Schools and clubs that already own LEGO Technic pieces ask us for a self-driving competition car as a kit. It is a small four-wheel car that laps a walled field without a driver. We plan 100,000 kits a year.

1. The class admits only cars that steer by turning wheels.
2. With leads plugged in and wheels at full lock, stay within 220 mm long, 170 mm wide and 160 mm high. Mass up to 650 g.
3. Reach 0.45 m/s on the flat at nominal supply voltage, and pull away on a 1 in 10 ramp.
4. At full lock, the outer edge of the outer front tyre runs on a radius of 280 mm or less.
5. The floor mat has seams up to 1 mm high. Keep 5 mm of ground clearance.
6. Measure the distance to the walls on both sides at once, from 50 mm to 2 m. The walls are matt black and 100 mm high.
7. Supply is 7.4 V, as in our other kits. Run three hours on a charge at an average of 4 W. Recharge within 7 hours from our 10 V adapter (3.5 x 1.3 mm plug).
8. Students choose and start a program on the car itself. Leave ports free for one more motor and one more sensor.
9. A 10 N push on any corner, as against a wall, must leave nothing bent or loose.
10. Fit the building system: 8 mm pitch, 4.9 mm pin holes counterbored 6.2 x 0.8 mm, cross axles 4.7 mm across with 1.8 mm arms, open gears of module 1. Leads have six-contact plugs with an offset latch.
11. Students build the car by hand, without tools. Electrical units arrive closed.
12. Making cost: 90 euros a kit at most.
13. We are a toy moulding shop with a board line. Our moulds may have side cores, but no unscrewing or collapsing cores.

**Design reasoning**

**What the numbers ask for**

1. At 650 g the car weighs 6.4 N. The ramp takes 0.64 N and rolling about 0.19 N (3%), so the tyres must push with 0.83 N.
2. The controller with its battery, about 250 g, is the heaviest unit. With its middle 40 mm behind the front axle, I take 60% of the weight on the front wheels: 1.9 N each. The rear wheels carry 2.5 N and grip with about 2.0 N at a friction of 0.8, enough for the ramp.
3. A 10 N push on a wheel or sensor is the worst load on the frame.

**Fitting two motors and a controller into 220 mm**

4. Wheelbase is 96 mm, twelve grid steps. Front track is 96 mm and rear track 92 mm.
5. The drive motor is 71 mm long. Lying behind the rear axle, it would start at least 14 mm behind the axle line, clear of the axle's gear, and end at least 85 mm behind it. The tyre ends at 28 mm, so the car would grow from 191 to 248 mm or more. Lying ahead of the axle, it would overlap the steering motor and lift the controller. I stand it upright over the axle, where it reaches 127 mm, or about 142 mm with its lead.
6. The steering motor lies lengthwise under the controller, nose forward.
7. The controller is 111 x 72 mm. Lengthwise it measures 122 mm over its plugs, in 130 mm between sensor heads and drive motor; 4 mm at each end is too little to bend a lead. It lies across the car, with its ports at the sides.

**One gearmotor for both jobs**

8. Two different motors would need two sets of moulds. One unit used twice serves the cost limit.
9. A size 130 brushed can stalls at 7.5 mN m behind the wiring and fuse. Two planetary stages with suns of 9 and a ring of 33 teeth give (1 + 33/9)² = 21.8. Output is 7.5 x 21.8 x 0.74 = 0.12 N m stalled and about 250 rpm idle. It gives 0.08 N m in spurts.
10. A resettable fuse holds 0.3 A, which is about 0.037 N m for good.

**Driving through bends**

11. At full lock the rear wheels run on radii of up to about 118 and 210 mm. A solid axle would drag one tyre through every bend, so a differential is needed.
12. A 20-tooth bevel pinion drives a 28-tooth crown: 250 / 1.4 = 179 rpm. With 56 mm tyres that is 0.52 m/s.
13. The ramp needs 0.83 N x 28 mm = 23 mN m at the axle, or 23 / (1.4 x 0.9) = 18 mN m at the motor. The fuse holds twice that.
14. The half shafts run in 15.8 mm sleeves. A 10 N push at a rear tyre's outer edge acts 31 mm outside the sleeve: 310 N mm / 6.9 mm³ = 45 MPa in the acetal shaft, which yields near 65.

**Steering without a long lever**

15. A whole front axle on one centre pivot is simpler. But 10 N on one wheel then acts 48 mm from the pivot: 0.48 N m, four times the motor's stall. With a kingpin 16 mm from each wheel's middle it is 0.16 N m.
16. A 24-tooth gear moves a rack 10.5 mm for 50 degrees of motor. Rack pins run in slotted steering arms. The arms point 14 degrees inward, so the inner wheel turns 36 degrees and the outer 28.
17. Turning at a standstill takes at most 0.8 x 3.8 N x 16 mm = 49 mN m. That is 3 N at the rack and 37 mN m at the motor, against 80.
18. Lugs under the rack meet the rails at 52 degrees of motor, so the stop doesn't depend on software.

**Seeing black walls**

19. Infrared sensors lose range on matt black. Ultrasound does not depend on colour. One sensor faces each side, its eyes centred 36 and 68 mm above the floor. The upper eye ends at 79 mm, below the wall's top.

**Supply, boards and leads**

20. Two lithium cells of 2.05 Ah hold 7.4 x 2.05 = 15.2 Wh. The pack latches in from below. Its board carries protection, fuse and a 0.45 A charger.
21. The controller has four motor and four sensor ports, a display and six keys. Two of each kind of port stay free.
22. Sensor leads are tied to the rails' inner faces, away from the rack. Motor leads run round the right side.

**Making**

- Beams, brackets, nose frame: ABS, injection moulded like every plastic piece below, parted at half height, cored from both faces to even out the walls.
- Cross blocks, links, axle frame: ABS, with slides for the holes that cross the pull.
- Pins and axles: acetal, lying in the parting. Slits let the pins' lips spring.
- Cross holes grip over a 2 mm land only, so that a hand can slide the axle. This asks for fits held to about 0.02 mm.
- Gears: acetal planets against PA6 suns and rings, acetal pinion against PA6 crown, acetal steering gear against ABS rack. Unlike pairs wear less. The differential's small bevels are all acetal, but turn on each other only in bends.
- Steering arms: PA6. Rims: ABS. Tyres: TPE, stripped from the core.
- Motor, sensor, controller and battery housings, keys and bushes: ABS. Output hubs, motor plates and board carriers: PA6. Window, light guide and eye rings: PC. Key mat: pressed silicone.
- Boards: FR4, from the board line.
- Bought: can motors, magnets, transducers, display, cells, sockets, leads, contacts and tapping screws. The screws cut their own threads, so no mould has to unscrew.
- All bearings are plain. Ball bearings would add cost and gain little at 179 rpm.

**Assembly**

- Factory: stack each gearbox from the open end and snap the motor housing shut; screw sensors and controller; weld the battery pack.
- Student: pin the cross beams to the rails, lay in the rack, drop in the steering arms.
- Plug the steering motor's lead in, then lower the motor on with the rack centred. Add front columns, nose frame and sensors.
- Build the rear tower with drive motor and controller aside, then lower it on.
- Lift the differential in with its window up and push in the half shafts. Add bushes and wheels, plug in the other leads and tie the sensor leads.
- Service: pins pull out by hand, and the battery charges in place. The steering motor lies right under it, so to change it the rear tower comes off with the controller; then it unlatches from below.

**Check against the brief**

1. Steers by its wheels: met.
2. Size: met. 191 mm long; about 146 mm wide from the motor leads to the left front tyre at lock (132 over the sensors; front tyres at lock reach 69 mm each side); about 142 mm high. Mass: 570 g estimated, to be weighed.
3. Speed: 0.52 m/s idle, a few percent less under way; to be tested. Ramp: met by calculation.
4. Turning radius: met, 233 to 247 mm, as the outer or the inner wheel leads. Play may add 8 to 12 mm.
5. Clearance: 6.3 mm under the lead ties and about 5.8 with the front's play taken up. That leaves 0.8 mm for the tyres to give under load, which is to be tested. The rails clear 8 mm. Seams: met. To climb 1 mm, both front wheels together need 3.8 x 0.27 + 0.19 = 1.2 N, within the 2.0 N of grip, and 27 mN m at the motor, within the fuse's 37.
6. Wall distance: not shown yet. The range from 50 mm to 2 m on black walls 100 mm high is to be tested with both sensors running, as both work at 40 kHz and may hear each other.
7. Running time: 15.2 / 4 = 3.8 h, met. Charging: about 5.5 h, to be tested; the charger's pinout and thresholds still need checking against its data sheet.
8. Keys, display and free ports: met.
9. Push: not met yet at the sensors, to be tested elsewhere. The half shafts are the most loaded pieces that I have worked out. A push on an upper eye acts 52 mm above the joint between the rails and the front cross beam and pries over that beam's edge, 3.7 mm from its two pins. That can pull each pin with up to 10 x 52 / 3.7 / 2 = 70 N and may draw it out. Each sensor bracket must be braced back to the front columns, so that they take the push; the brace's way past the steering gear and the pull left on the pins, also by a push from the side, have to be worked out. The model below still lacks these braces, and its moulds can't be released before they are in.
10. Building system: met. Cross blocks and links are 7.4 mm wide, which alone would leave the counterbores of their middle holes 0.6 mm deep. Pads 0.2 mm high round these holes bring them to 0.8 mm. The steering gear's four round holes have the full counterbore, with 0.5 mm of boss wall left round it.
11. Building by hand: met in layout; axle forces of 15 to 40 N to be tested.
12. Cost: not costed. Parts, moulding and assembly must be added up against the 90 euros before the moulds are released. The shared motor, plain bearings and snap pins serve it.
13. Moulds: met, side cores only.

Trade-offs that I accept:
- At the hard stop the inner front tyre passes the battery by about 1 mm, or 0.3 mm with all play taken up. This needs a trial.
- Play leaves about 1.7 degrees either way at the front wheels.
- A stalled motor opens its fuse and needs a pause.
- The gearboxes are greased but not sealed.
- There is no emergency stop; the back key ends the program.

design.py (build123d, millimetres) builds the pieces and their assembly, and ends with product, the parts list, where each made piece names the folder of its shop programs. Its other words: bodies: what moves as one, the first standing still; joins: how the copies of a body hold; joints: a tree, each at 0 in the pose drawn; stops: copies that meet at the end of a range; loops: pins that close a linkage; couples: gears, screws, belts and cables; rolls: how it runs on the floor; cables: drawn only; order: each copy with the way it comes from, and how far; show: about six seconds of the product at work; along: threaded on before the wire is fixed; yearly: how many are made in a year; spec: the ratings, loads, sizes and flows of such a product; drives: what moves each axis. Part 1 of 3:

FILE: design.py
"""Four-wheel self-driving competition car of pin-joined beams.

x runs from the front axle to the rear, -y is the car's left, z is up.
"""
import math

from build123d import *


# ---- Building system: the faces of the LEGO Technic standard, whose fits are moulded to about 0.02
M = 8
BEAM_W, BEAM_T = 7.4, 7.8
HOLE_D, CBORE_D, CBORE_DEPTH = 4.9, 6.2, 0.8
POCKET_W, POCKET_RING, POCKET_DEPTH = 5.2, 7.3, 3
AXLE_D, AXLE_ARM, AXLE_LEAD = 4.7, 1.8, 0.45
AXLE_GRIP, AXLE_TIP_GRIP, GRIP_L = 0.02, 0.01, 2  # a cross hole grips over a short land only, and slides at 15 to 40 N
PIN_D, PIN_BORE, PIN_SLIT, PIN_SLIT_L = 4.98, 3.1, 1.3, 6
COLLAR_D, COLLAR_T, LIP_D, LIP_W, LIP_RAMP, LIP_L, PIN_TIP_D = 6, 1.8, 5.5, 4.8, 0.25, 0.65, 4.7
COLLAR_FLATS = 5.1  # across two flats of the collar; the gate on one of them stays clear of the counterbore
BUSH_WAIST, BUSH_FLANGE, STOP_T = 6.6, 1.2, 0.7
PLAY, CLOSE_PLAY, GAP, LEAD_IN, DRAFT = 0.2, 0.1, 0.1, 0.4, 0.6  # CLOSE_PLAY: in the bearings that set the wheels' heading
SHANK = M - GAP - CBORE_DEPTH  # from a joint face to the step that a pin's lip catches on
SNAP_ROOM = 0.2  # between that step and the lip, so that every pin of a lot clicks in
SHUT_OFF = 3  # lean of the hidden edges along which cavity and core close on each other
CORNER_R, RIB_R = 0.6, 0.3  # inside corners of the shells, and roots of low ribs

# ---- Chassis
WHEELBASE, AXLE_Z, FRONT_TRACK, REAR_TRACK = 12 * M, 28, 96, 92
RAIL_Y, RAIL_Z, NOSE_X = 2 * M, 12, -5 * M
DECK_Z = RAIL_Z + M
KINGPIN_Y, RACK_PIN_Y, STUB_Y, ARM_L, ARM_T = 4 * M, 3.5 * M, 2.5 * M, 2 * M, 3.2
RACK_X, STEER_Z = -ARM_L, AXLE_Z + 2 * M
STEER_RANGE, STEER_STOP = 50, 52  # at the motor: the controller's limit, and where the rack meets a rail
TOWER_X, TOWER_Y, TOWER_TOP = WHEELBASE - M, 3 * M, AXLE_Z + 3 * M
LINK_Z = DECK_Z + 7 * M
SENSOR_X, SENSOR_Y, SENSOR_Z = NOSE_X - 2 * M, 20, STEER_Z + M
CONTROLLER_AT = (5 * M, M / 2, TOWER_TOP + M / 2)

# ---- Wheels
TYRE_W, TYRE_STRETCH, RIM_D, RIM_W, RIM_RIDGE, LUGS = 26, 1.2, 30.4, 20, 16, 16
TYRE_SKIN = [(20, 12.8), (23.6, 11), (25.7, 6.8), (26.4, 0)]
TYRE_ROOM = [(18.8, 10.4), (21.7, 9.1), (23.3, 5.8), (24, 0)]
HUB_D, HUB_Z, RIM_HOLE_D, RIM_HOLE_R = 12, 3.5, 3.4, 9

# ---- Open gears, module 1
STEER_TEETH, STEER_FACE = 24, 3.8
PINION_TEETH, CROWN_TEETH, BEVEL_TEETH = 20, 28, 12
PINION_TOE, BEVEL_TOE, BEVEL_BACK = 10.6, 4.1, 7.3  # from the apex
CAGE_D, CAGE_L, CROWN_D, PEG_D = 20.4, 23.8, 29, 3
RACK_TEETH, RACK_W, BACKLASH = 8, 8.2, 0.2
RACK_TRAVEL = math.radians(STEER_STOP) * STEER_TEETH / 2
ARM_IN = KINGPIN_Y - RACK_PIN_Y
ARM_ANGLE = math.degrees(math.atan(ARM_IN / ARM_L))  # the arms point inward, so that the inner wheel turns further (Ackermann)
INNER_LOCK = math.degrees(math.atan((RACK_TRAVEL - ARM_IN) / ARM_L)) + ARM_ANGLE
OUTER_LOCK = math.degrees(math.atan((RACK_TRAVEL + ARM_IN) / ARM_L)) - ARM_ANGLE
SLOT_START, SLOT_END = ARM_L - 0.3, math.hypot(ARM_L, RACK_TRAVEL + ARM_IN) + 0.3
RACK_END, RACK_LUG, RACK_UNDER = RACK_PIN_Y + 4.6, 2.2, 4.05  # it lies on the rails at its working height

# ---- Motor unit
MOTOR_W, MOTOR_H, MOTOR_R, MOTOR_WALL = 22, 23.9, 2.5, 1.1
SEAM_Z, SHOULDER_Z, TAIL_Z, MOTOR_L, TAIL_W = 28, 54.5, 69, 71, 18
TAB_W, TAB_END, TAB_CATCH = 16, 51.5, 49.5
CATCH_W, CATCH_H, CATCH_OUT, SPIGOT_L = 5.4, 2.6, 1.25, 5
FOOT_HOLES = (12, 20, 28)
MODULE, SUN_TEETH, PLANET_TEETH, RING_TEETH = 0.5, 9, 12, 33
SMALL_ADDENDUM, SMALL_DEDENDUM = 0.85, 1.1  # in modules
PLANET_R = MODULE * (SUN_TEETH + PLANET_TEETH) / 2
STAGE_RATIO = 1 + RING_TEETH / SUN_TEETH
GATE_SINK = 0.5  # keeps a gate's stub clear of a face that runs or seats
PLATE_GATES, PLATE_GATE_ROOM = [(s * 7.7, s * 8.6) for s in (-1, 1)], 2.2  # where the motor plate's gate lies, whichever way round it goes in
PLANET_T, PLANET_PIN, CARRIER_D, OUTPUT_D, RING_D = 3, 2.2, 14.6, 8, 19.3
STAGE_Z, RING_Z, BULKHEAD_Z, PLATE_Z, CAN_Z = (14.3, 9.8), 9.5, 17.5, 18.9, 20
CAN_D, CAN_FLATS, CAN_L, SHAFT_D, SHAFT_FLAT = 20, 15, 25, 2, 0.7  # size 130
CAN_END, CAN_ROOM_W, CAN_ROOM_H = CAN_Z + CAN_L, CAN_FLATS + 1.6, MOTOR_H - 2 * MOTOR_WALL
MAGNET_D, MAGNET_T, MAGNET_Z = 10, 2, CAN_END + 2
ENCODER_Z, ENCODER_W, ENCODER_L, POST_X, POST_Y = 51, 15.2, 20.4, 5.4, 7.8
TERMINALS, TERMINAL_HOLE = [(0, s * 8.6) for s in (-1, 1)], 1.2  # beside the socket, where an iron reaches them

# ---- Six-contact modular socket and plug (6P6C, latch off centre)
SOCKET_W, SOCKET_H, SOCKET_L, SOCKET_EAR = 12.2, 14.5, 15, 3.3
MOUTH_W, MOUTH_Z, MOUTH_H, MOUTH_DEPTH = 10, 2.4, 7.4, 12.5
CONTACT_PITCH, PLUG_L, PLUG_OUT = 1.02, 18, 5.6
LEGS = [((k - 2.5) * CONTACT_PITCH, 2.5 * (k % 2)) for k in range(6)]
LEG_D, LEG_HOLE, LEG_Y, LEG_Z = 0.5, 0.8, 11, 6

# ---- Ultrasonic sensor
SENSOR_W, CAP_L, HEAD_Z, FACE_Z, SENSOR_L = 22, 9, 24, 30, 46
EYE_D, EYE_Y, BRIDGE_W, BRIDGE_Z = 22.4, 16, 13, 41
EYE_RING_D, EYE_RING_Z, TRANSDUCER_D, TRANSDUCER_Z, TRANSDUCER_LEGS = 15, 42.6, 10, 35.4, 5
SENSOR_WALL, SENSOR_SOCKET_X, HEAD_SCREW_Z = 1.2, -2.2, 23.8
EYE_STEP_D, EYE_STEP_Z, SCREW_TOWER_D, SCREW_TOWER_Z = 17.4, 22, 7.6, 18.5
SONAR_Z, CAP_SCREW_X, SENSOR_BULKHEAD = 27.4, 7.3, 1.6
EYE_GATE_R, GUTTER_R, GUTTER_Z = 5.8, 6.6, EYE_RING_Z - GATE_SINK - GAP  # a gutter in the ring's seat takes the gate under the ring

# ---- Controller
BRICK_W, BRICK_L, BRICK_H, BRICK_R, SHELL_R, WALL = 72, 111, 38, 2.5, 2, 1.4
PORT_CAP_W, PORT_CAP_Y, SPLIT_Z, FLOOR_Z, CHIN_Z, CHIN_IN = 64, -35, 14.2, 1.4, 9, 4.5
PORT_PITCH, PORT_Z, PORT_R, DECK_STEP = 15, 20, 0.9, 0.4
PORT_X = [(k - 1.5) * PORT_PITCH for k in range(4)]
PORT_Y = BRICK_L / 2 - 0.3
MOUNT_X, UNDER_HOLES, SIDE_HOLES = 4 * M, range(-20, 21, M), (-20, -12, -4)
BAY_W, BAY_L, BAY_H, CHANNEL_Z = 55.2, 98.4, 14.8, 4.6
BAY_ROOF_W, BAY_ROOF_L = (size + 2 * WALL - 0.3 for size in (BAY_W, BAY_L))
BEZEL_W, BEZEL_Y, BEZEL_SLOPE, BEZEL_TOP = 65, 4.5, 9, 42.5
WINDOW_W, WINDOW_L, WINDOW_T, WINDOW_Y = 52, 31, 1, 34
DISPLAY_W, DISPLAY_L, DISPLAY_T, DISPLAY_ROOM = 50, 36, 2.2, 0.3
KEYS_Y, KEY_Z, KEY_T, KEY_PEG, KEY_PEG_L = -17, 36, 2.5, 2.6, 2
KEY_TRAVEL, KEY_GRIP, PILL_D, PILL_T = 0.8, 0.4, 3, 0.5
KEY_SPOTS = {"centre": (0, KEYS_Y), "up": (0, KEYS_Y + 10), "down": (0, KEYS_Y - 10),
             "left": (-14, KEYS_Y), "right": (14, KEYS_Y), "back": (-20, 0)}
KEY_BOARD_Z, MAT_T, KEY_LAMPS = 30, 1, [(s * 7, KEYS_Y) for s in (-1, 1)]
CAP_SCREWS = [(s * 24, -37.6) for s in (-1, 1)]
COVER_SCREWS = [(s * 24, y) for y in (-30, 36) for s in (-1, 1)]
KEY_SCREWS = [(-16, -29), (16, -29), (16, 0), (-23, -8.2)]
BEZEL_SCREWS, BEZEL_SEAT = [(s * 28.6, 28) for s in (-1, 1)], 33.6
USB_HOST_Y, USB_PC_Y, SPEAKER_AT = 25, 9, (23, 9)
USB_HOST_EDGE, USB_HOST_NOTCH = 32.6, 15  # the flared mouth of the USB A socket hangs over this edge of the board
USB_PC_W, USB_PC_H, USB_PC_Z = 11.2, 9.1, PORT_Z + 2  # passes the 10.6 x 8.5 grip of a USB mini B plug
CARD_Y, CARD_SLOT_W = 9.7, 12.6  # for a microSD card
RIBBON_AT, DISPLAY_PLUG_Y, FLEX_SLOT_Y = (6, -14), 4, 13.5
SCREW_D, PILOT_D, CLEAR_D, BOSS_D, HEAD_D, HEAD_H = 2.2, 1.7, 2.4, 4.4, 4.2, 1.8
BASE_SEAT = 16.9

# ---- Battery pack
PACK_W, PACK_Y0, PACK_Y1, PACK_Z0, PACK_H, PACK_WALL = 54, -41.8, 48.8, 0.4, 13.4, 1.2
LATCH_X0, LATCH_X1, LATCH_H, LEDGE_Z, TOE_Z = 4.5, 26.3, 6, 7.4, 11.6  # the ledge lies low, where the latch spring swings far enough to let go
BARB_X, BARB_W, BARB_OUT = 15, 8, 1
PACK_BEVEL_W, PACK_BEVEL_H = 3, 0.6  # on the long lower edges, where the inner front tyre passes at full lock
CELL_W, CELL_L, CELL_T, CELL_Y = 50, 34, 10, (-5.2, 30.2)  # size 103450; the lid leaves room for 10.5, tape, strips and 0.8 of swelling
PARTITION_T = 1
PACK_BOARD_Y, PACK_BOARD_L, PACK_BOARD_T = -31.8, 16.4, 0.8
PACK_FLOOR = PACK_Z0 + PACK_WALL
PACK_BOARD_TOP = PACK_FLOOR + PACK_BOARD_T
CHARGE_Z, CHARGE_D, CHARGE_WAY = PACK_BOARD_TOP + 2.5, 5.8, 10.2  # for a 3.5 x 1.3 DC plug with a collar of up to 5.5 and a grip of up to 10
CHARGE_LAMPS, LAMP_HOLE = [(s * 4.4, PACK_BOARD_TOP + 0.6) for s in (-1, 1)], 1.8  # x and z
THERMISTOR_AT, THERMISTOR_LEGS = (21.4, -25.6), 2
PACK_PEGS, CONTACTS = [(s * 22, PACK_BOARD_Y) for s in (-1, 1)], [(s * 10, -36.5) for s in (-1, 1)]

MAIN_T, BOARD_T = 1.6, 1.2
SIDES = (-1, 1)
X, Y, Z = (1, 0, 0), (0, 1, 0), (0, 0, 1)
ACROSS_Y = Plane(origin=(0, 0, 0), x_dir=X, z_dir=(0, -1, 0))  # sketch x, z; heights run along -y


# ======== Outlines and features
def span(x0, x1, y0, y1, r=0):
    with BuildSketch() as s:
        with Locations(((x0 + x1) / 2, (y0 + y1) / 2)):
            Rectangle(abs(x1 - x0), abs(y1 - y0))
        if r:
            fillet(s.vertices(), r)
    return s.sketch


def rect(w, h, r=0, at=(0, 0)):
    return span(at[0] - w / 2, at[0] + w / 2, at[1] - h / 2, at[1] + h / 2, r)


def discs(d, spots=((0, 0),)):
    with BuildSketch() as s:
        with Locations(*spots):
            Circle(d / 2)
    return s.sketch


def polygon(points, r=0):
    with BuildSketch() as s:
        with BuildLine():
            Polyline(*points, close=True)
        make_face()
        if r:
            fillet(s.vertices(), r)
    return s.sketch if s.face().normal_at().Z > 0 else Sketch([-s.face()])


def mirrored(half):
    """A closed outline from its half at positive x."""
    return [*half, *((-x, y) for x, y in reversed(half))]


def strip(a, b, d):
    with BuildSketch() as s:
        SlotCenterPoint(((a[0] + b[0]) / 2, (a[1] + b[1]) / 2), b, d)
    return s.sketch


def grown(outline, by):
    with BuildSketch() as s:
        add(outline)
        offset(amount=by)
    return s.sketch


def polar(r, degrees):
    return (r * math.cos(math.radians(degrees)), r * math.sin(math.radians(degrees)))


def pad(outline, z0, z1, draft=0, plane=Plane.XY, mode=Mode.ADD):
    """Extrudes the outline from height z0 to z1; with draft it narrows toward z1."""
    solid = extrude(outline, abs(z1 - z0), taper=draft, mode=Mode.PRIVATE)
    solid = plane.offset(z0).location * (solid if z1 > z0 else solid.mirror(Plane.XY))
    if mode != Mode.PRIVATE:
        add(solid, mode=mode)
    return solid


def pocket(outline, z0, z1, draft=0, plane=Plane.XY):
    pad(outline, z0, z1, draft, plane, Mode.SUBTRACT)


def room(outline, mouth, floor, plane=Plane.XY):
    """The inside of a shell: it narrows toward its floor, whose edge is rounded."""
    with BuildPart(mode=Mode.PRIVATE) as inside:
        pad(outline, mouth, floor, DRAFT, plane)
        fillet(inside.edges().group_by(Axis.Z)[0 if floor < mouth else -1], CORNER_R)
    return inside.part


def level(shapes, z):
    """The edges or faces whose middles lie at this height."""
    return shapes.filter_by_position(Axis.Z, z - 0.01, z + 0.01)


def pad_both(outline, thickness, plane=Plane.XY):
    """Extrudes to both sides of a parting plane, with draft."""
    for side in SIDES:
        pad(outline, 0, side * thickness / 2, DRAFT, plane)


def turned(profile, places=(Location(),), mode=Mode.ADD):
    """Revolves (radius, height) points, or a sketch of them, about z at each place."""
    sketch = profile if isinstance(profile, Sketch) else polygon(profile)
    solid = revolve(Plane.XZ * sketch, Axis.Z, mode=Mode.PRIVATE)
    add([place * solid for place in places], mode=mode)


def at(point, axis=Z, along=X):
    """A place with its z on axis and its x along."""
    return Location(Plane(origin=point, x_dir=along, z_dir=axis))


def pin_holes(places, far_cbore=True):
    """Pin holes about the middle of a module, narrowest at the parting: counterbored on both sides, or on the +z side only."""
    r, big, step, lean = HOLE_D / 2, CBORE_D / 2, BEAM_T / 2 - CBORE_DEPTH, math.tan(math.radians(DRAFT))
    mouth = [(0, M / 2), (big, M / 2), (big - lean, step), (r + lean * step + (0 if far_cbore else 0.02), step)]
    far = [(r, 0), *((x, -z) for x, z in reversed(mouth))] if far_cbore else [(r - 0.02, -M / 2), (0, -M / 2)]
    turned(mouth + far, places, Mode.SUBTRACT)


def cross(arm=AXLE_ARM, d=AXLE_D):
    """The section of a cross axle."""
    with BuildSketch() as s:
        Rectangle(M, arm)
        Rectangle(arm, M)
        Circle(d / 2, mode=Mode.INTERSECT)
    return s.sketch


def cross_socket(wider=0):
    """Grips an axle by its flanks; the tips centre it."""
    return cross(AXLE_ARM - AXLE_GRIP + wider, AXLE_D - AXLE_TIP_GRIP + wider)


def cross_hole(z0, z1, spot=(0, 0), plane=Plane.XY):
    """A socket for a cross axle: a land in its middle is straight and grips, its ends have draft."""
    lead = (z1 - z0 - GRIP_L) / 2
    mouth = Pos(spot) * cross_socket(2 * lead * math.tan(math.radians(DRAFT)) + AXLE_GRIP)
    pocket(Pos(spot) * cross_socket(), z0 + lead, z1 - lead, plane=plane)
    for end, way in ((z0, lead), (z1, -lead)):
        pocket(mouth, end, end + way, DRAFT, plane)


def lead_in(d, end, way, depth=LEAD_IN, spots=((0, 0),)):
    """Bevels the rim of a pin or gear of this diameter, at its end that looks along way (1 or -1) in z."""
    turned([(d / 2 - depth, end), (d / 2 + GAP, end), (d / 2 + GAP, end - way * (depth + GAP))], [Pos(spot) for spot in spots], Mode.SUBTRACT)


def peg(z0, z1):
    """(radius, height) points of a moulded pivot pin: it has draft and a lead-in, and leaves CLOSE_PLAY in a pin hole at half its height."""
    r, lean = (HOLE_D - CLOSE_PLAY) / 2, (z1 - z0) / 2 * math.tan(math.radians(DRAFT))
    return [(r + lean, z0), (r - lean, z1 - LEAD_IN), (r - lean - LEAD_IN, z1), (0, z1)]


def toothed(teeth, flank):
    """A gear's outline, one tooth on +x. flank: (radius, half angle) at the root, then at three points of the involute."""
    edges = []
    for k in range(teeth):
        mid = 360 * k / teeth
        up, down = ([polar(r, mid + way * a) for r, a in flank] for way in SIDES)
        radial = flank[1][0] > flank[0][0]
        edges += ([Edge.make_line(*up[:2])] if radial else []) + [Edge.make_three_point_arc(*up[1:]), Edge.make_line(up[-1], down[-1])]
        edges += [Edge.make_three_point_arc(*down[:0:-1])] + ([Edge.make_line(down[1], down[0])] if radial else [])
        edges.append(Edge.make_line(down[0], polar(flank[0][0], mid + 360 / teeth - flank[0][1])))
    return Sketch([Face(Wire(edges))])


def spur(module, teeth, pressure=20, addendum=1, dedendum=1.25, thinning=BACKLASH / 2):
    pitch = module * teeth / 2
    base, root, tip = pitch * math.cos(math.radians(pressure)), pitch - dedendum * module, pitch + addendum * module

    def involute(r):
        roll = math.acos(min(base / r, 1))
        return math.tan(roll) - roll

    def half(r):
        return math.degrees(math.pi / 2 / teeth - thinning / 2 / pitch + involute(pitch) - involute(r))

    foot = max(base, root)
    return toothed(teeth, [(r, half(r)) for r in (root, foot, (foot + tip) / 2, tip)])


def small_spur(teeth):
    return spur(MODULE, teeth, 25, SMALL_ADDENDUM, SMALL_DEDENDUM, 0.05)


def small_tip(teeth):
    return MODULE * (teeth + 2 * SMALL_ADDENDUM)


def bevel_section(teeth, mate, height):
    """The section of a module 1 bevel gear at this height over its apex."""
    cone, distance = math.atan2(teeth, mate), math.hypot(teeth, mate) / 2
    base = math.asin(math.sin(cone) * math.cos(math.radians(20)))
    root, tip = cone - math.atan(1.2 / distance), cone + math.atan(0.9 / distance)

    def involute(angle):
        roll = math.acos(min(math.cos(angle) / math.cos(base), 1))
        return roll / math.sin(base) - math.atan(math.tan(roll) / math.sin(base))

    def half(angle):
        return math.degrees(math.pi / 2 / teeth - BACKLASH / 2 / teeth + involute(cone) - involute(angle))

    foot = max(base, root)
    return toothed(teeth, [(height * math.tan(a), half(a)) for a in (root, foot, (foot + tip) / 2, tip)])


def bevel_teeth(teeth, mate, toe, heel):
    loft([Pos(0, 0, h) * bevel_section(teeth, mate, h) for h in (toe, heel)], ruled=True)


# ======== Beams, connectors, pins and axles
def waist():
    """The core between two holes that lie along x."""
    return rect(M - 3.4, POCKET_W) - discs(POCKET_RING, [(-M / 2, 0), (M / 2, 0)])


def beam(*corners):
    """A beam through corners given in modules: a hole at each module, cored from both faces between the holes."""
    holes = [Vector(corners[0]) * M]
    for a, b in zip(corners, corners[1:]):
        way = Vector(b) - Vector(a)
        holes += [holes[-1] + way * M * k / int(way.length) for k in range(1, int(way.length) + 1)]
    outline = Sketch() + [strip((a[0] * M, a[1] * M), (b[0] * M, b[1] * M), BEAM_W) for a, b in zip(corners, corners[1:])]
    with BuildPart() as part:
        pad_both(outline, BEAM_T)
        pin_holes([Pos(h) for h in holes])
        cores = [pad(waist(), side * BEAM_T / 2, side * (BEAM_T / 2 - POCKET_DEPTH), DRAFT, mode=Mode.PRIVATE) for side in SIDES]
        add([at((a + b) / 2, Z, b - a) * core for a, b in zip(holes, holes[1:]) for core in cores], mode=Mode.SUBTRACT)
    return part.part


def make_rail():
    return beam((0, 0), (14, 0))


def make_long_beam():
    return beam((0, 0), (8, 0))


def make_kingpin_bracket():
    """Holds a kingpin's head, and puts the controller's weight on the steering arm."""
    return beam((3, 0), (0, 0), (0, (KINGPIN_Y - RAIL_Y) / M))


def make_guide_beam():
    return beam((0, 0), (4, 0))


def make_short_beam():
    return beam((0, 0), (2, 0))


def make_sensor_bracket():
    return beam((2, 0), (0, 0), (0, 4))


def make_nose_frame():
    return beam((0, -2), (2, -2), (2, 2), (0, 2))


def make_cross_block():
    with BuildPart() as part:
        pad_both(strip((-M, 0), (M, 0), BEAM_W), BEAM_T)
        pad_both(discs(BEAM_W), BEAM_T, ACROSS_Y)  # pads that give the middle hole its full counterbores
        pin_holes([Pos(-M, 0), Pos(M, 0), at((0, 0, 0), Y)])
    return part.part


def make_link():
    with BuildPart() as part:
        pad_both(strip((-M, 0), (M, 0), BEAM_W), BEAM_T)
        pad_both(discs(BEAM_W), BEAM_T, ACROSS_Y)  # pads, as on the cross block
        pin_holes([at((0, 0, 0), Y)])
        for side in SIDES:
            cross_hole(CBORE_DEPTH - BEAM_T / 2, BEAM_T / 2 - CBORE_DEPTH, (side * M, 0))
            pocket(discs(CBORE_D, [(-M, 0), (M, 0)]), side * BEAM_T / 2, side * (BEAM_T / 2 - CBORE_DEPTH), DRAFT)
            pocket(discs(3.6), side * BEAM_T / 2, side * (BEAM_T / 2 - PLAY))
    return part.part


def make_axle_frame():
    """Bridges the differential: the half shafts run in the long sleeves of its legs, the drive motor stands on its top bar."""
    outer, inner, axle_y = RAIL_Y + BEAM_T / 2, RAIL_Y - BEAM_T / 2, AXLE_Z - TOWER_TOP
    foot, r, end = axle_y - M / 2 + GAP, (AXLE_D + CLOSE_PLAY) / 2, outer + M
    sleeves = [at((0, axle_y, 0), (s, 0, 0), Z) for s in SIDES]
    with BuildSketch() as outline:
        add(polygon(mirrored([(outer, BEAM_T / 2), (outer, foot), (inner, foot), (inner, -BEAM_T / 2)])))
        fillet(outline.vertices().group_by(Axis.Y)[-1], BEAM_W / 2)
    with BuildPart() as part:
        pad_both(outline.sketch, BEAM_T)
        turned([(0, RAIL_Y), (BEAM_W / 2, RAIL_Y), (BEAM_W / 2, end), (0, end)], sleeves)
        turned([(0, inner), (r, inner), (r, end - LEAD_IN), (r + LEAD_IN, end), (0, end)], sleeves, Mode.SUBTRACT)
        pin_holes([Pos(s * RAIL_Y, y) for s in SIDES for y in (0, -2 * M)])
        pin_holes([at((x, 0, 0), Y) for x in (-M, 0, M)])
        pin_holes([at((s * RAIL_Y, -M, 0), (s, 0, 0), Z) for s in SIDES], False)
    return part.part


def pin_end(modules):
    """(radius, height) from a pin's collar, which sets the pitch of two beams, to its tip; the lip has a ramp on both sides, so that a hand pulls it out again."""
    r, catch = PIN_D / 2, (modules - 1) * M + SHANK + SNAP_ROOM
    return [(COLLAR_D / 2, COLLAR_T / 2), (r, COLLAR_T / 2), (r, catch), (LIP_D / 2, catch + LIP_RAMP), (LIP_D / 2, catch + LIP_RAMP + 0.05), (PIN_TIP_D / 2, catch + LIP_L)]


def slit(tip):
    """The slit that lets a pin's lips close; tip is the height of the pin's end. The lips fade out beside it, so that they pass the hole when closed."""
    inward, reach = -math.copysign(1, tip), (LIP_D + GAP / 2 - LIP_W) / 2
    pocket(discs(M) - strip((-reach, 0), (reach, 0), LIP_W), tip, tip + inward * LIP_L)
    pocket(strip((0, tip), (0, tip + inward * PIN_SLIT_L), PIN_SLIT), -M / 2, M / 2, plane=ACROSS_Y)


def collar_flats():
    pocket(discs(M) - rect(M, COLLAR_FLATS), -COLLAR_T / 2, COLLAR_T / 2)


def friction_pin(modules):
    upper, lower = pin_end(modules), [(r, -z) for r, z in reversed(pin_end(1))]
    with BuildPart() as part:
        turned([(PIN_BORE / 2, lower[0][1]), *lower, *upper, (PIN_BORE / 2, upper[-1][1])])
        collar_flats()
        slit(upper[-1][1])
        slit(lower[0][1])
        if modules > 1:  # lets the shank spring in the middle beam
            pocket(strip((0, 2.4), (0, M - 1), PIN_SLIT), -M / 2, M / 2, plane=ACROSS_Y)
    return part.part


def make_pin():
    return friction_pin(1)


def make_long_pin():
    return friction_pin(2)


def axle_shank(z0, z1):
    """Its end is bevelled on tips and flanks."""
    neck = z1 - math.copysign(AXLE_LEAD, z1 - z0)
    pad(cross(), z0, neck)
    add(loft([Pos(0, 0, neck) * cross(), Pos(0, 0, z1) * cross(AXLE_ARM - 1.5 * AXLE_LEAD, AXLE_D - 2 * AXLE_LEAD)], ruled=True, mode=Mode.PRIVATE))


def make_axle_pin():
    lower = [(r, -z) for r, z in reversed(pin_end(1))]
    with BuildPart() as part:
        turned([(0, -COLLAR_T / 2), (PIN_BORE / 2, -COLLAR_T / 2), (PIN_BORE / 2, lower[0][1]), *lower, (COLLAR_D / 2, COLLAR_T / 2), (0, COLLAR_T / 2)])
        collar_flats()
        slit(lower[0][1])
        axle_shank(COLLAR_T / 2, M - GAP)
    return part.part


def axle(modules):
    with BuildPart() as part:
        for side in SIDES:
            axle_shank(0, side * (modules * M / 2 - GAP))
    return part.part


def make_motor_axle():
    return axle(3)


def make_half_shaft():
    return axle(7)


def make_stub_axle():
    with BuildPart() as part:
        pad(discs(COLLAR_D), 0, STOP_T + GAP)
        axle_shank(STOP_T + GAP, 4 * M)
    return part.part


def make_bush():
    end, neck = BEAM_T / 2, BEAM_T / 2 - BUSH_FLANGE
    with BuildPart() as part:
        turned([(0, -end), (BEAM_W / 2, -end), (BEAM_W / 2, -neck), (BUSH_WAIST / 2, 0.4 - neck), (BUSH_WAIST / 2, neck - 0.4), (BEAM_W / 2, neck), (BEAM_W / 2, end), (0, end)])
        cross_hole(-end, end)
    return part.part


# ======== Wheels
def make_rim():
    """z points out of the car."""
    r, w = RIM_D / 2, RIM_W / 2
    with BuildPart() as part:
        turned([(0, HUB_Z - 3), (3.7, HUB_Z - 3), (3.8, HUB_Z), (HUB_D / 2, HUB_Z), (HUB_D / 2 + 0.3, 1.2), (11.4, 0.4), (12.3, 1.4), (12.5, 4.4), (13.4, 5.2), (13.6, w - 0.5),
                (14, w), (r, w), (r, w - 3), (RIM_RIDGE - 0.1, w - 3.4), (RIM_RIDGE, 0), (RIM_RIDGE - 0.1, 3.4 - w), (r, 3 - w), (r, -w),
                (14, -w), (13.6, 0.5 - w), (13.2, -1.3), (3.9, -0.9), (3.7, GAP - w), (0, GAP - w)])
        cross_hole(GAP - w, HUB_Z - 3)
        pocket(discs(RIM_HOLE_D, [polar(RIM_HOLE_R, 30 + 60 * k) for k in range(6)]), -3, 3)
        pocket(discs(0.9, [polar(4.9, 18 + 36 * k) for k in range(10) if k != 6]), HUB_Z, HUB_Z - 0.6)
        pad(discs(2.4, [polar(5.9, 234)]), 0.5, HUB_Z + 0.2, DRAFT)
    return part.part


def tyre_wall(points):
    """Three arcs from sidewall to sidewall, through (radius, width) points at the sidewall, the shoulder, the tread's edge and the crown."""
    side, shoulder, edge, crown = points
    for s in SIDES:
        ThreePointArc(*((r, s * z) for r, z in (side, shoulder, edge)))
    ThreePointArc(edge, crown, (edge[0], -edge[1]))


def make_tyre():
    r, bead, lip, w = RIM_D / 2 - TYRE_STRETCH / 2, RIM_W / 2 - 3, RIM_W / 2 + 0.3, TYRE_W / 2
    with BuildSketch() as carcass:
        with BuildLine():
            tyre_wall(TYRE_SKIN)
            tyre_wall(TYRE_ROOM)
            for s in SIDES:
                ThreePointArc((TYRE_SKIN[0][0], s * TYRE_SKIN[0][1]), (17.2, s * (w - 0.7)), (RIM_D / 2, s * lip))
                Polyline((RIM_D / 2, s * lip), (r, s * (lip - 1)), (r, s * bead), (r + 2.6, s * bead), (r + 2.6, s * 9.4), (TYRE_ROOM[0][0], s * TYRE_ROOM[0][1]))
        make_face()
    shoulder = [(20.3, w - 0.7), (20.3, w), (24.4, 11.9), (25.2, 9.8), (26.7, 9.2), (27.7, 4), (25.7, 4), (25, 6.8), (23.2, 10.5)]
    crown = [(25.6, 4.3), (27.7, 4.3), (AXLE_Z, 1.5), (AXLE_Z, -1.5), (27.7, -4.3), (25.6, -4.3), (25.9, 0)]
    pitch = 360 / LUGS
    with BuildPart() as part:
        turned(carcass.sketch)
        rows = [(shoulder, 0.5, 0.52), ([(r, -z) for r, z in shoulder], 0.5, 0.52), (crown, 0, 0.56)]
        lugs = [Rot(0, 0, pitch * (phase - share / 2)) * revolve(Plane.XZ * polygon(section), Axis.Z, pitch * share, mode=Mode.PRIVATE) for section, phase, share in rows]
        add([Rot(0, 0, pitch * k) * lug for lug in lugs for k in range(LUGS)])
    return part.part


# ======== Steering
def make_steering_gear():
    spots = [(a * M / 2, b * M / 2) for a in SIDES for b in SIDES]
    with BuildPart() as part:
        pad(spur(1, STEER_TEETH), -STEER_FACE / 2, STEER_FACE / 2)
        pad(discs(7.2, [(0, 0), *spots]), -BEAM_T / 2, BEAM_T / 2)
        pin_holes([Pos(spot) for spot in spots])
        cross_hole(-BEAM_T / 2, BEAM_T / 2)
    return part.part


def make_rack():
    """Slides on the rails between the guide beams; its two pins swing the steering arms, and a lug under each end stops at the outside of a rail."""
    pitch_z, top, under = STEER_Z - STEER_TEETH / 2 - DECK_Z, BEAM_T / 2, -RACK_UNDER
    half, stop, pin_top = RACK_TEETH * math.pi / 2, RAIL_Y + BEAM_W / 2 + RACK_TRAVEL, M + ARM_T / 2 + 2 * LEAD_IN
    pins = [(0, s * RACK_PIN_Y) for s in SIDES]
    flank = [(math.pi / 4 - h * math.tan(math.radians(20)), pitch_z + h) for h in (-1.25, 1)]
    with BuildPart() as part:
        pad(strip((0, RACK_W / 2 - RACK_END), (0, RACK_END - RACK_W / 2), RACK_W), under, top, DRAFT)
        pad(rect(BEAM_W, 2 * half), top, pitch_z - 1.25, DRAFT)
        for k in range(RACK_TEETH):
            pad(Pos((k + 0.5) * math.pi - half, 0) * polygon(mirrored(flank)), -3.2, 3.2, plane=Plane.YZ)
        turned([(0, top), *peg(top, pin_top)], [Pos(spot) for spot in pins])
        for s in SIDES:
            pad(span(-1.8, 1.8, s * stop, s * (RACK_END - 0.5)), under, under - RACK_LUG, DRAFT)
            pocket(span(-2.5, 2.5, s * (half + 0.4), s * (stop - 0.3), 2), under, top - 1.6, DRAFT)
            pocket(span(-2.3, 2.3, s * 0.6, s * (half - 1.4), 0.6), under, pitch_z - 2.8, DRAFT)
        pocket(discs(2, pins), top - 2, M, DRAFT)
    return part.part


def make_steering_arm():
    """z is the kingpin, y points to the wheel: a sleeve for the stub axle, a pin above and below, and a slotted arm; turned over, it serves the other side."""
    h, shoulder, r = BEAM_T / 2 - GAP, (M + COLLAR_T) / 2 - 0.15, (AXLE_D + CLOSE_PLAY) / 2
    inner, outer = STUB_Y + GAP - KINGPIN_Y, (FRONT_TRACK - RIM_W) / 2 - GAP - KINGPIN_Y
    sleeve, slot = [at((0, 0, 0), Y)], [polar(reach, 180 + ARM_ANGLE) for reach in (SLOT_START, SLOT_END)]
    with BuildPart() as part:
        pad(strip((0, 0), slot[1], M), -ARM_T / 2, ARM_T / 2)
        pocket(strip(*slot, HOLE_D), -ARM_T, ARM_T)
        turned([(0, inner), (BEAM_W / 2, inner), (BEAM_W / 2, outer), (0, outer)], sleeve)
        pad_both(discs(BEAM_T), 2 * h)
        turned([(0, h), (COLLAR_D / 2, h), (COLLAR_D / 2, shoulder), *peg(shoulder, M + h)], [at((0, 0, 0), (0, 0, s)) for s in SIDES])
        turned([(0, inner), (CBORE_D / 2, inner), (CBORE_D / 2, inner + CBORE_DEPTH), (r, inner + CBORE_DEPTH), (r, outer), (0, outer)], sleeve, Mode.SUBTRACT)
        for s in SIDES:
            pocket(discs(2), s * (M + h), s * h, DRAFT)
    return part.part


# ======== Rear drive; each bevel gear has its apex at the origin
def make_pinion():
    heel, back = CROWN_TEETH / 2, TOWER_TOP - M / 2 - GAP - AXLE_Z
    rise = heel - PINION_TOE
    rows = [(PINION_TOE, PINION_TOE), (heel, heel), (back - rise, heel), (back, PINION_TOE)]
    with BuildPart() as part:
        loft([Pos(0, 0, z) * bevel_section(PINION_TEETH, CROWN_TEETH, h) for z, h in rows], ruled=True)
        turned([(3.5, PINION_TOE), (5.7, PINION_TOE), (5.5, heel), (3.7, heel)], mode=Mode.SUBTRACT)
        turned([(3.5, back), (5.7, back), (5.5, back - rise), (3.7, back - rise)], mode=Mode.SUBTRACT)
        cross_hole(PINION_TOE, back)
    return part.part


BEVEL_BLANK = [(0, BEVEL_TOE), (6.5, BEVEL_TOE), (6.5, 5.6), (5, BEVEL_BACK), (0, BEVEL_BACK)]


def small_bevel():
    with BuildPart() as part:
        bevel_teeth(BEVEL_TEETH, BEVEL_TEETH, BEVEL_TOE, BEVEL_BACK)
        turned(BEVEL_BLANK, mode=Mode.INTERSECT)
    return part.part


def make_side_gear():
    with BuildPart() as part:
        add(small_bevel())
        cross_hole(BEVEL_TOE, BEVEL_BACK)
    return part.part


def make_spider_gear():
    with BuildPart() as part:
        add(small_bevel())
        pocket(discs(PEG_D + PLAY), 0, M)
    return part.part


def cage_window():
    inside = BEVEL_BACK + PLAY
    with BuildPart() as part:
        pad(rect(14, 2 * inside + 0.4), -CAGE_D / 2 - 1, inside, DRAFT, Plane.YZ)
        pad(polygon([(-M * 2, -M), (4.5, -M), (inside + 0.1, -5), (inside + 0.1, 5), (4.5, M), (-M * 2, M)]), -M, M, mode=Mode.INTERSECT)
    return part.part


def make_differential_cage():
    """Crown wheel and cage in one; the window opens to -x, opposite the spider's peg."""
    end, toe = CAGE_L / 2, BEVEL_BACK + 0.6
    with BuildPart() as part:
        bevel_teeth(CROWN_TEETH, PINION_TEETH, toe, end)
        pad(discs(CROWN_D), end, 0, DRAFT, mode=Mode.INTERSECT)
        pad(discs(CAGE_D), toe + 1, 2 - end, DRAFT)
        pad(discs(M), 2 - end, -end)
        turned([(M / 2, end), (11, end), (10, end - 1.8), (M / 2 + 0.2, end - 1.8)], mode=Mode.SUBTRACT)
        add(cage_window(), mode=Mode.SUBTRACT)
        turned([(0, M), (PEG_D / 2, M), (PEG_D / 2, BEVEL_TOE + 2 * LEAD_IN), (PEG_D / 2 - LEAD_IN, BEVEL_TOE + LEAD_IN), (0, BEVEL_TOE + LEAD_IN)], [at((0, 0, 0), X, Y)])
        pocket(discs(HOLE_D), -end, end)
    return part.part


# ======== Sockets and plugs, bought; the mouth looks along -y
def socket_body(length=SOCKET_L):
    w, top = MOUTH_W / 2, MOUTH_Z + MOUTH_H
    with BuildPart() as part:
        pad(span(-SOCKET_W / 2, SOCKET_W / 2, 0, SOCKET_H, 0.6), 0, -length, plane=ACROSS_Y)
        latch = [(w, top + 1.8), (3.8, top + 1.8), (3.8, SOCKET_H), (0.7, SOCKET_H), (0.7, top + 1.8), (-0.6, top + 1.8), (-0.6, top)]
        pocket(polygon([(-w, MOUTH_Z), (w, MOUTH_Z), *latch, (-w, top)]), 0, -MOUTH_DEPTH, plane=ACROSS_Y)
        pocket(span(-w, w, MOUTH_Z, top + 1.8), -1.2, -MOUTH_DEPTH, plane=ACROSS_Y)
        pocket(span(-w, w, 1, MOUTH_Z), 0, -2.5, plane=ACROSS_Y)
        for x, _ in LEGS:
            pad(polygon([(1.2, 0.5), (1.2, MOUTH_Z), (2.6, MOUTH_Z + 0.6), (7, MOUTH_Z + 0.6), (7, 0.5)]), x - 0.22, x + 0.22, plane=Plane.YZ)
            pocket(span(x - 0.25, x + 0.25, MOUTH_Z + 1, top + 1), -MOUTH_DEPTH, -MOUTH_DEPTH - 0.8, plane=ACROSS_Y)  # the comb that guides the contacts
    return part.part


def make_port_socket():
    with BuildPart() as part:
        add(socket_body())
        pad(discs(LEG_D, [(x, LEG_Y + y) for x, y in LEGS]), 0, -MAIN_T - 1)
    return part.part


def eared_socket(length):
    with BuildPart() as part:
        add(socket_body(length))
        for s in SIDES:
            pad(span(s * SOCKET_W / 2, s * (SOCKET_W / 2 + 1), SOCKET_EAR, length), 4, SOCKET_H - 4)
    return part.part


def make_end_socket():
    length = MOTOR_L - ENCODER_Z - BOARD_T
    with BuildPart() as part:
        add(eared_socket(length))
        pad(discs(LEG_D, [(x, LEG_Z + z) for x, z in LEGS]), -length, -length - BOARD_T - 1, plane=ACROSS_Y)
    return part.part


def make_sensor_socket():
    return eared_socket(SOCKET_L)


def make_plug():
    """Drawn as it sits in a socket."""
    w, top = MOUTH_W / 2 - GAP, MOUTH_Z + MOUTH_H - GAP
    with BuildPart() as part:
        pad(span(-w, w, MOUTH_Z + 0.6, top, 0.4), PLUG_OUT, PLUG_OUT - PLUG_L, plane=ACROSS_Y)
        pad(polygon([(11, top - 1), (11, top + 1), (-4, top + 3.6), (-4, top + 2.8), (9, top + 0.5), (9, top - 1)]), 0.9, 3.6, plane=Plane.YZ)
        pad(polygon([(1.3, top - 1), (1.3, top + 0.6), (4, top), (4, top - 1)]), -4, -1, plane=Plane.YZ)
    return part.part


def tapping_screw(length):
    with BuildPart() as part:
        turned([(0, -length), (0.2, -length), (SCREW_D / 2, 1.8 - length), (SCREW_D / 2, 0), (HEAD_D / 2, 0), (HEAD_D / 2, 1), (1.4, HEAD_H), (0, HEAD_H)])
        pocket(rect(2.2, 0.5) + rect(0.5, 2.2), HEAD_H, 0.7)
    return part.part


def make_short_screw():
    return tapping_screw(6.5)


def make_long_screw():
    return tapping_screw(9.5)


def bare_board(outline, thickness, *holes):
    """holes: (diameter, spots)."""
    with BuildPart() as part:
        pad(outline, 0, thickness)
        for d, spots in holes:
            pocket(discs(d, spots), 0, thickness)
    return part.part


# ======== Motor unit; z runs from the nose to the socket, the feet lie at +y
PLANET_SPOTS = [polar(PLANET_R, 120 * k) for k in range(3)]


def motor_section(wall=0):
    return rect(MOTOR_W - 2 * wall, MOTOR_H - 2 * wall, MOTOR_R - wall)


def catch_window():
    """In y and z."""
    return span(-CATCH_W / 2, CATCH_W / 2, TAB_CATCH - CATCH_H, TAB_CATCH)


def make_gear_housing():
    half, lug, floor = MOTOR_W / 2, M + BEAM_T / 2, GAP + 1.4
    nose_holes, bearing = [(0, s * M) for s in SIDES], discs(OUTPUT_D + 2.1)
    seats = Sketch() + [strip((s * 6.3, t * 6.5), (s * 9.3, t * 10), 1.2) for s in SIDES for t in SIDES]  # of the ring gear
    with BuildSketch() as wells:  # the nose is cored out between its bosses
        add(motor_section(MOTOR_WALL + (SEAM_Z - SHANK) * math.tan(math.radians(DRAFT))))
        add([bearing, seats, discs(6.7, nose_holes), span(-M * 2, M * 2, -M * 2, -4.5)], mode=Mode.SUBTRACT)
        offset(amount=-0.7)
        offset(amount=0.7)
    with BuildPart() as part:
        pad(motor_section(), SEAM_Z, GAP, DRAFT)
        for s in SIDES:  # feet
            pad(span(s * (lug - 7), s * lug, MOTOR_H / 2 - 1, 2 * M + BEAM_W / 2), SEAM_Z, FOOT_HOLES[0] - BEAM_W / 2, DRAFT)
            pad(span(s * (lug - 7), s * lug, MOTOR_H / 2 + 0.2, 2 * M + BEAM_W / 2), SEAM_Z, SEAM_Z + BEAM_W / 2, DRAFT)
        edges = part.edges().filter_by(Axis.X).filter_by(lambda e: e.center().Y > 2 * M and abs(e.center().Z - SEAM_Z) > 1)
        fillet(edges, 3)
        for s in SIDES:
            pad(discs(BEAM_W, [(-M, M / 2)]), s * (M + 1), s * lug, plane=Plane.YZ)
        pocket(motor_section(MOTOR_WALL), SEAM_Z, SHANK, DRAFT)
        add([room(Sketch([well]), SHANK, floor) for well in wells.sketch.faces()], mode=Mode.SUBTRACT)
        pad(bearing, SHANK, M + GAP, DRAFT)
        pad(seats, SHANK, RING_Z, DRAFT)
        for s in SIDES:  # over the two cross holes
            pad(span(s * 3.6, s * half, -MOTOR_H, -5.4) & motor_section(0.8), SHANK, BEAM_W, DRAFT)
        pocket(discs(OUTPUT_D + CLOSE_PLAY + 0.08), M + GAP, 0, DRAFT)
        pin_holes([at((x, y, M / 2), (0, 0, -1)) for x, y in nose_holes], False)
        pin_holes([at((s * M, -M, M / 2), (s, 0, 0), Z) for s in SIDES], False)
        pin_holes([at((s * M, 2 * M, z), (s, 0, 0), Z) for s in SIDES for z in FOOT_HOLES], False)
        for s in SIDES:  # ribbed snap tabs
            pad(span(s * (half - MOTOR_WALL), s * (half + 0.3), -TAB_W / 2, TAB_W / 2), SEAM_Z, TAB_END, DRAFT)
            for y in (-5.5, -3.5, 3.5, 5.5):
                pad(rect(1.4, 1.3, at=(s * (half - 0.1), y)), SEAM_Z, TAB_END - 1, DRAFT)
        pocket(catch_window(), -2 * M, 2 * M, plane=Plane.YZ)
    return part.part


def make_rear_housing():
    recess, ceiling = MOTOR_W / 2 - MOTOR_WALL - GAP, SHOULDER_Z - 1.3
    barb = [(recess, TAB_CATCH - CATCH_H + PLAY), (recess + CATCH_OUT, TAB_CATCH - 0.5), (recess + CATCH_OUT, TAB_CATCH - GAP), (recess, TAB_CATCH - GAP)]
    with BuildPart() as part:
        pad(motor_section(), SEAM_Z, SHOULDER_Z, DRAFT)
        fillet(part.edges().group_by(Axis.Z)[-1], 1.2)
        pad(rect(TAIL_W + 0.3, TAIL_W + 0.3, 2), SHOULDER_Z, TAIL_Z, DRAFT)
        fillet(part.edges().group_by(Axis.Z)[-1], 0.4)
        pad(rect(SOCKET_W + 2.6, SOCKET_H + 2.4, 1.2), TAIL_Z, MOTOR_L, DRAFT)
        pad(motor_section(MOTOR_WALL + GAP), SEAM_Z, SEAM_Z - SPIGOT_L, DRAFT)  # spigot; two tongues of it stay beside the can
        chamfer(part.edges().group_by(Axis.Z)[0], LEAD_IN)
        pocket(rect(CAN_ROOM_W + GAP, 2 * MOTOR_H), SEAM_Z - SPIGOT_L, SEAM_Z, DRAFT)
        pocket(rect(CAN_ROOM_W, CAN_ROOM_H, 1), SEAM_Z, ceiling, DRAFT)
        pocket(rect(TAIL_W - 2.1, TAIL_W - 2.1, 0.8), ceiling, MOTOR_L - SOCKET_EAR + GAP, DRAFT)
        pocket(rect(SOCKET_W + 0.3, SOCKET_H + 0.3, 0.6), TAIL_Z - 2, MOTOR_L)
        for s in SIDES:
            for t in SIDES:  # hold board, carrier and can down
                pad(span(s * (POST_X + 0.3), s * (POST_X + 1.5), t * (POST_Y + 0.6), t * CAN_ROOM_H / 2), ceiling, ENCODER_Z + BOARD_T + PLAY)
            pocket(span(-TAB_W / 2 - PLAY, TAB_W / 2 + PLAY, SEAM_Z, TAB_END + PLAY), s * 2 * M, s * recess, plane=Plane.YZ)
            pad(polygon([(s * x, z) for x, z in barb]), PLAY - CATCH_W / 2, CATCH_W / 2 - PLAY, plane=ACROSS_Y)
    return part.part


def planet_pins(foot):
    pad(discs(PLANET_PIN, PLANET_SPOTS), foot, foot + PLANET_T + GAP)
    lead_in(PLANET_PIN, foot + PLANET_T + GAP, 1, 0.3, PLANET_SPOTS)

def make_output_hub():
    """Output and second planet carrier."""
    plate = STAGE_Z[1] - GAP
    with BuildPart() as part:
        pad(discs(OUTPUT_D + 0.08), M + 0.3, GAP, DRAFT)
        lead_in(OUTPUT_D - 0.09, GAP, -1, 0.3)
        pad(discs(CARRIER_D), M + 0.3, plate)
        planet_pins(plate)
        pocket(cross_socket(), GAP, M)
        pocket(cross_socket(2 * AXLE_GRIP), GAP, M - GAP - AXLE_LEAD - GRIP_L)
        pocket(discs(2.3), M, M + GATE_SINK)  # room for the axle's gate
    return part.part


def make_planet_carrier():
    """First carrier, with the sun of the second stage."""
    under, top = STAGE_Z[1] + PLANET_T + PLAY, STAGE_Z[0] - GAP
    with BuildPart() as part:
        pad(small_spur(SUN_TEETH), STAGE_Z[1] + GAP, under)
        lead_in(small_tip(SUN_TEETH), STAGE_Z[1] + GAP, -1)
        pad(discs(CARRIER_D), under, top)
        planet_pins(top)
        pocket(discs(1.6), STAGE_Z[1], under)
    return part.part


def make_planet():
    with BuildPart() as part:
        pad(small_spur(PLANET_TEETH), GATE_SINK, PLANET_T)
        lead_in(small_tip(PLANET_TEETH), GATE_SINK, -1, 0.3)
        pad(discs(PLANET_PIN + 1.6), 0, GATE_SINK)
        pocket(discs(PLANET_PIN + CLOSE_PLAY), 0, PLANET_T)
    return part.part


def make_sun():
    with BuildPart() as part:
        pad(small_spur(SUN_TEETH), 0, PLANET_T)
        lead_in(small_tip(SUN_TEETH), 0, -1)
        pocket(discs(SHAFT_D - 0.02) - span(SHAFT_FLAT - 0.01, M, -M, M), 0, PLANET_T)
    return part.part


def key_plate():
    """Fits the gear housing's inside, and so takes the torque."""
    return rect(RING_D + 0.1, CAN_ROOM_H - 0.4, 1.4)


def make_ring_gear():
    """Both stages run in it. It is open at both ends and goes in first, so that each planet drops in in plain view."""
    tip = MODULE * (RING_TEETH / 2 - SMALL_ADDENDUM)
    with BuildPart() as part:
        pad(key_plate() - discs(PLATE_GATE_ROOM, PLATE_GATES), BULKHEAD_Z, 2 * BULKHEAD_Z - PLATE_Z)
        pad(discs(RING_D), BULKHEAD_Z, RING_Z, DRAFT)
        pocket(Rot(0, 0, 180 / RING_TEETH) * spur(MODULE, RING_TEETH, 25, SMALL_DEDENDUM, SMALL_ADDENDUM, -0.05), RING_Z, BULKHEAD_Z)
        turned([(0, BULKHEAD_Z), (tip + LEAD_IN, BULKHEAD_Z), (tip - GAP, BULKHEAD_Z - LEAD_IN - GAP), (0, BULKHEAD_Z - LEAD_IN - GAP)], mode=Mode.SUBTRACT)
    return part.part


def make_motor_plate():
    """Closes the gearbox; its collar and ribs seat the can."""
    with BuildPart() as part:
        pad(key_plate(), BULKHEAD_Z, PLATE_Z)
        pad(discs(9), PLATE_Z, CAN_Z, DRAFT)
        for s in SIDES:
            pad(span(s * (CAN_FLATS / 2 + 0.05), s * (CAN_FLATS / 2 + 1.5), -6, 6), PLATE_Z, SEAM_Z - SPIGOT_L - 0.5, DRAFT)
        pocket(discs(6.2), CAN_Z, BULKHEAD_Z, DRAFT)
    return part.part


def make_board_carrier():
    """Caps the can and centres it in the rear housing. Its four posts set the encoder board's height, and lead the push on a plug into the can's rim."""
    outline, deck = rect(CAN_ROOM_W - 0.55, CAN_ROOM_H - 0.55, 1), CAN_END + 1.2
    with BuildPart() as part:
        pad(outline, CAN_END, deck)
        pocket(discs(MAGNET_D + 1.2) + discs(2, TERMINALS), CAN_END, deck)
        for s in SIDES:
            for t in SIDES:
                pad((outline & span(s * 4.2, s * CAN_D, t * 7.4, t * CAN_D)) - discs(CAN_D + GAP), CAN_END, CAN_END - 2.5)
                pad(span(s * POST_X, s * ENCODER_W / 2, t * POST_Y, t * ENCODER_L / 2), deck, ENCODER_Z, DRAFT)
    return part.part


def make_can_motor():
    with BuildPart() as part:
        pad(discs(CAN_D) & rect(CAN_FLATS, CAN_D), CAN_Z, CAN_END)
        pad(discs(6), CAN_Z - 1.2, CAN_END + 1.2)
        pad(discs(1, TERMINALS), CAN_END, ENCODER_Z + BOARD_T + 0.7)
        pocket(discs(SHAFT_D + 0.05), 0, MOTOR_L)
    return part.part


def make_rotor():
    with BuildPart() as part:
        pad(discs(SHAFT_D), STAGE_Z[0] + GAP, MAGNET_Z + MAGNET_T)
        pocket(span(SHAFT_FLAT, M, -M, M), 0, BULKHEAD_Z - GAP)
    return part.part


def make_encoder_magnet():
    with BuildPart() as part:
        pad(discs(MAGNET_D), 0, MAGNET_T)
        pocket(discs(SHAFT_D + 0.04), 0, MAGNET_T)  # room for glue: ferrite bears no press fit
    return part.part


ENCODER_LEGS = [(-x, LEG_Z + z - SOCKET_H / 2) for x, z in LEGS]


def make_encoder_board():
    return bare_board(rect(ENCODER_W, ENCODER_L, 1), BOARD_T, (LEG_HOLE, ENCODER_LEGS), (TERMINAL_HOLE, TERMINALS))


# ======== Ultrasonic sensor; it looks along z, the foot lies at +x
EYES = [(0, s * EYE_Y) for s in SIDES]
EYE_LAMPS = [(1.7, s * (EYE_Y + 6.5)) for s in SIDES]
HEAD_SCREWS = EYES  # each between the legs of a transducer
EYE_NOTCHES = [(0, s * (EYE_Y + EYE_D / 2 - 1.3)) for s in SIDES]
TRANSDUCER_PINS = [(t * TRANSDUCER_LEGS / 2, s * EYE_Y) for s in SIDES for t in SIDES]


def head_outline(wall=0):
    w = SENSOR_W / 2 - wall
    return discs(EYE_D - 2 * wall, EYES) + polygon(mirrored([(w - 3, -10), (w, -5), (w, 5), (w - 3, 10)]))


def eye_notches():
    return Sketch() + [rect(1.2, 1.8, at=spot) for spot in EYE_NOTCHES]


def make_sensor_back():
    w, seat, floor = SENSOR_W / 2, SOCKET_L + GAP, HEAD_Z + SENSOR_WALL
    foot_x, inner = 2 * M, SENSOR_W - 2 * SENSOR_WALL
    towers = Sketch() + [strip((0, s * M), (0, s * EYE_Y), SCREW_TOWER_D) & span(-M, M, s * (w - 0.5), s * SENSOR_W) for s in SIDES]
    with BuildSketch() as foot:
        add(strip((foot_x, M / 2), (foot_x, HEAD_Z - M / 2), BEAM_W))
        add(span(foot_x - BEAM_W / 2, foot_x + BEAM_W / 2, M, HEAD_Z, 2))
        add(span(w - 0.8, foot_x, CAP_L + 0.5, HEAD_Z))
    with BuildPart() as part:
        pad(rect(SENSOR_W, SENSOR_W, 2), HEAD_Z, CAP_L, DRAFT)
        pad(head_outline(), HEAD_Z, FACE_Z, DRAFT)
        for s in SIDES:  # raised side panels that lap over the cap, and the screw towers
            pad(span(-8, 6, s * (w - 0.6), s * (w + 1.6)), HEAD_Z, CAP_L, DRAFT)
            pad(span(-7.8, 5.8, s * (w + GAP), s * (w + 1.4)), CAP_L, 2, DRAFT)
        pad(discs(EYE_STEP_D, EYES), HEAD_Z, EYE_STEP_Z, DRAFT)
        pad(towers, HEAD_Z, SCREW_TOWER_Z, DRAFT)
        pad_both(foot.sketch, BEAM_T, ACROSS_Y)
        pocket(head_outline(SENSOR_WALL + GAP), FACE_Z, floor, DRAFT)
        pocket(rect(inner - 0.2, inner - 0.2, 1) & head_outline(SENSOR_WALL + GAP), floor, seat + SENSOR_BULKHEAD, DRAFT)
        pocket(rect(inner - 0.3, inner - 0.3, 1), CAP_L, seat, DRAFT)
        pad(span(-w, -w + SENSOR_WALL + GAP, -7, 7), HEAD_Z, BRIDGE_Z - 1, DRAFT)  # a strip along the bridge, from eye to eye
        pocket(discs(EYE_STEP_D - 2 * SENSOR_WALL, EYES) - discs(SCREW_TOWER_D, EYES) - rect(SENSOR_W, 2 * EYE_Y - 2), floor, EYE_STEP_Z + SENSOR_WALL)
        pocket(rect(SCREW_TOWER_D - 2 * SENSOR_WALL - PLAY, 2 * (EYE_Y - 3.7), 1), floor, SCREW_TOWER_Z + SENSOR_WALL, DRAFT)
        pocket(eye_notches(), HEAD_Z, HEAD_Z + 0.6)
        for x, y in HEAD_SCREWS:  # two lands under the board, clear of the transducer's solder joints
            pad(Sketch() + [rect(2.4, 1.4, 0.3, (x, y + s * 2.2)) for s in SIDES], floor, SONAR_Z, DRAFT)
        pocket(discs(HEAD_D + 0.5, HEAD_SCREWS), SCREW_TOWER_Z, HEAD_SCREW_Z, DRAFT)
        pocket(discs(CLEAR_D + GAP, HEAD_SCREWS), floor, HEAD_SCREW_Z, DRAFT)
        pocket(discs(CLEAR_D, [(CAP_SCREW_X, 0)]), seat, seat + SENSOR_BULKHEAD)
        pocket(rect(6, 8, 1, (SENSOR_SOCKET_X, 0)), seat, seat + SENSOR_BULKHEAD)
        pin_holes([at((foot_x, 0, z), Y) for z in (M / 2, HEAD_Z - M / 2)])
        cross_hole(-M / 2, M / 2, (foot_x, HEAD_Z / 2), ACROSS_Y)
        for s in SIDES:
            pocket(discs(CBORE_D, [(foot_x, HEAD_Z / 2)]), s * M / 2, s * (BEAM_T / 2 - CBORE_DEPTH), plane=ACROSS_Y)
            pocket(span(w + 0.3, foot_x - 3.6, CAP_L + 1.5, HEAD_Z - 1.2), s * M / 2, s * 1.5, plane=ACROSS_Y)
            for z in (M, 2 * M):
                pocket(Pos(foot_x, z) * Rot(0, 0, 90) * waist(), s * BEAM_T / 2, s * (BEAM_T / 2 - POCKET_DEPTH), DRAFT, ACROSS_Y)
    return part.part


def make_sensor_cap():
    inner, seat = SENSOR_W - 2 * SENSOR_WALL, SOCKET_L + GAP
    with BuildPart() as part:
        pad(rect(SENSOR_W - 0.3, SENSOR_W - 0.3, 2), CAP_L, 0, DRAFT)
        fillet(part.edges().group_by(Axis.Z)[0], 0.5)
        pocket(rect(inner, inner, 1), CAP_L, SENSOR_WALL, DRAFT)
        for s in SIDES:  # ribs that bear on the socket's ears
            for x in (-2, 2):
                pad(span(SENSOR_SOCKET_X + x - 0.5, SENSOR_SOCKET_X + x + 0.5, s * (SOCKET_W / 2 + PLAY), s * (inner / 2 + 0.2)), SENSOR_WALL, SOCKET_EAR)
            pad(span(2, 6, s * (inner / 2 - 1.9), s * (inner / 2 + 0.2)), SENSOR_WALL, CAP_L, DRAFT)
            pad(span(2.1, 5.9, s * (inner / 2 - 1.7), s * (inner / 2 - 0.3)), CAP_L, CAP_L + 2)
        pad(span(CAP_SCREW_X, inner / 2 + 0.2, -1.8, 1.8), SENSOR_WALL, CAP_L, DRAFT)
        pad(discs(BOSS_D, [(CAP_SCREW_X, 0)]), SENSOR_WALL, seat, DRAFT)
        pocket(discs(PILOT_D + GAP, [(CAP_SCREW_X, 0)]), seat, seat - 6, DRAFT)
        pocket(rect(SOCKET_H + PLAY, SOCKET_W + PLAY, 0.6, (SENSOR_SOCKET_X, 0)), 0, SENSOR_WALL)
    return part.part
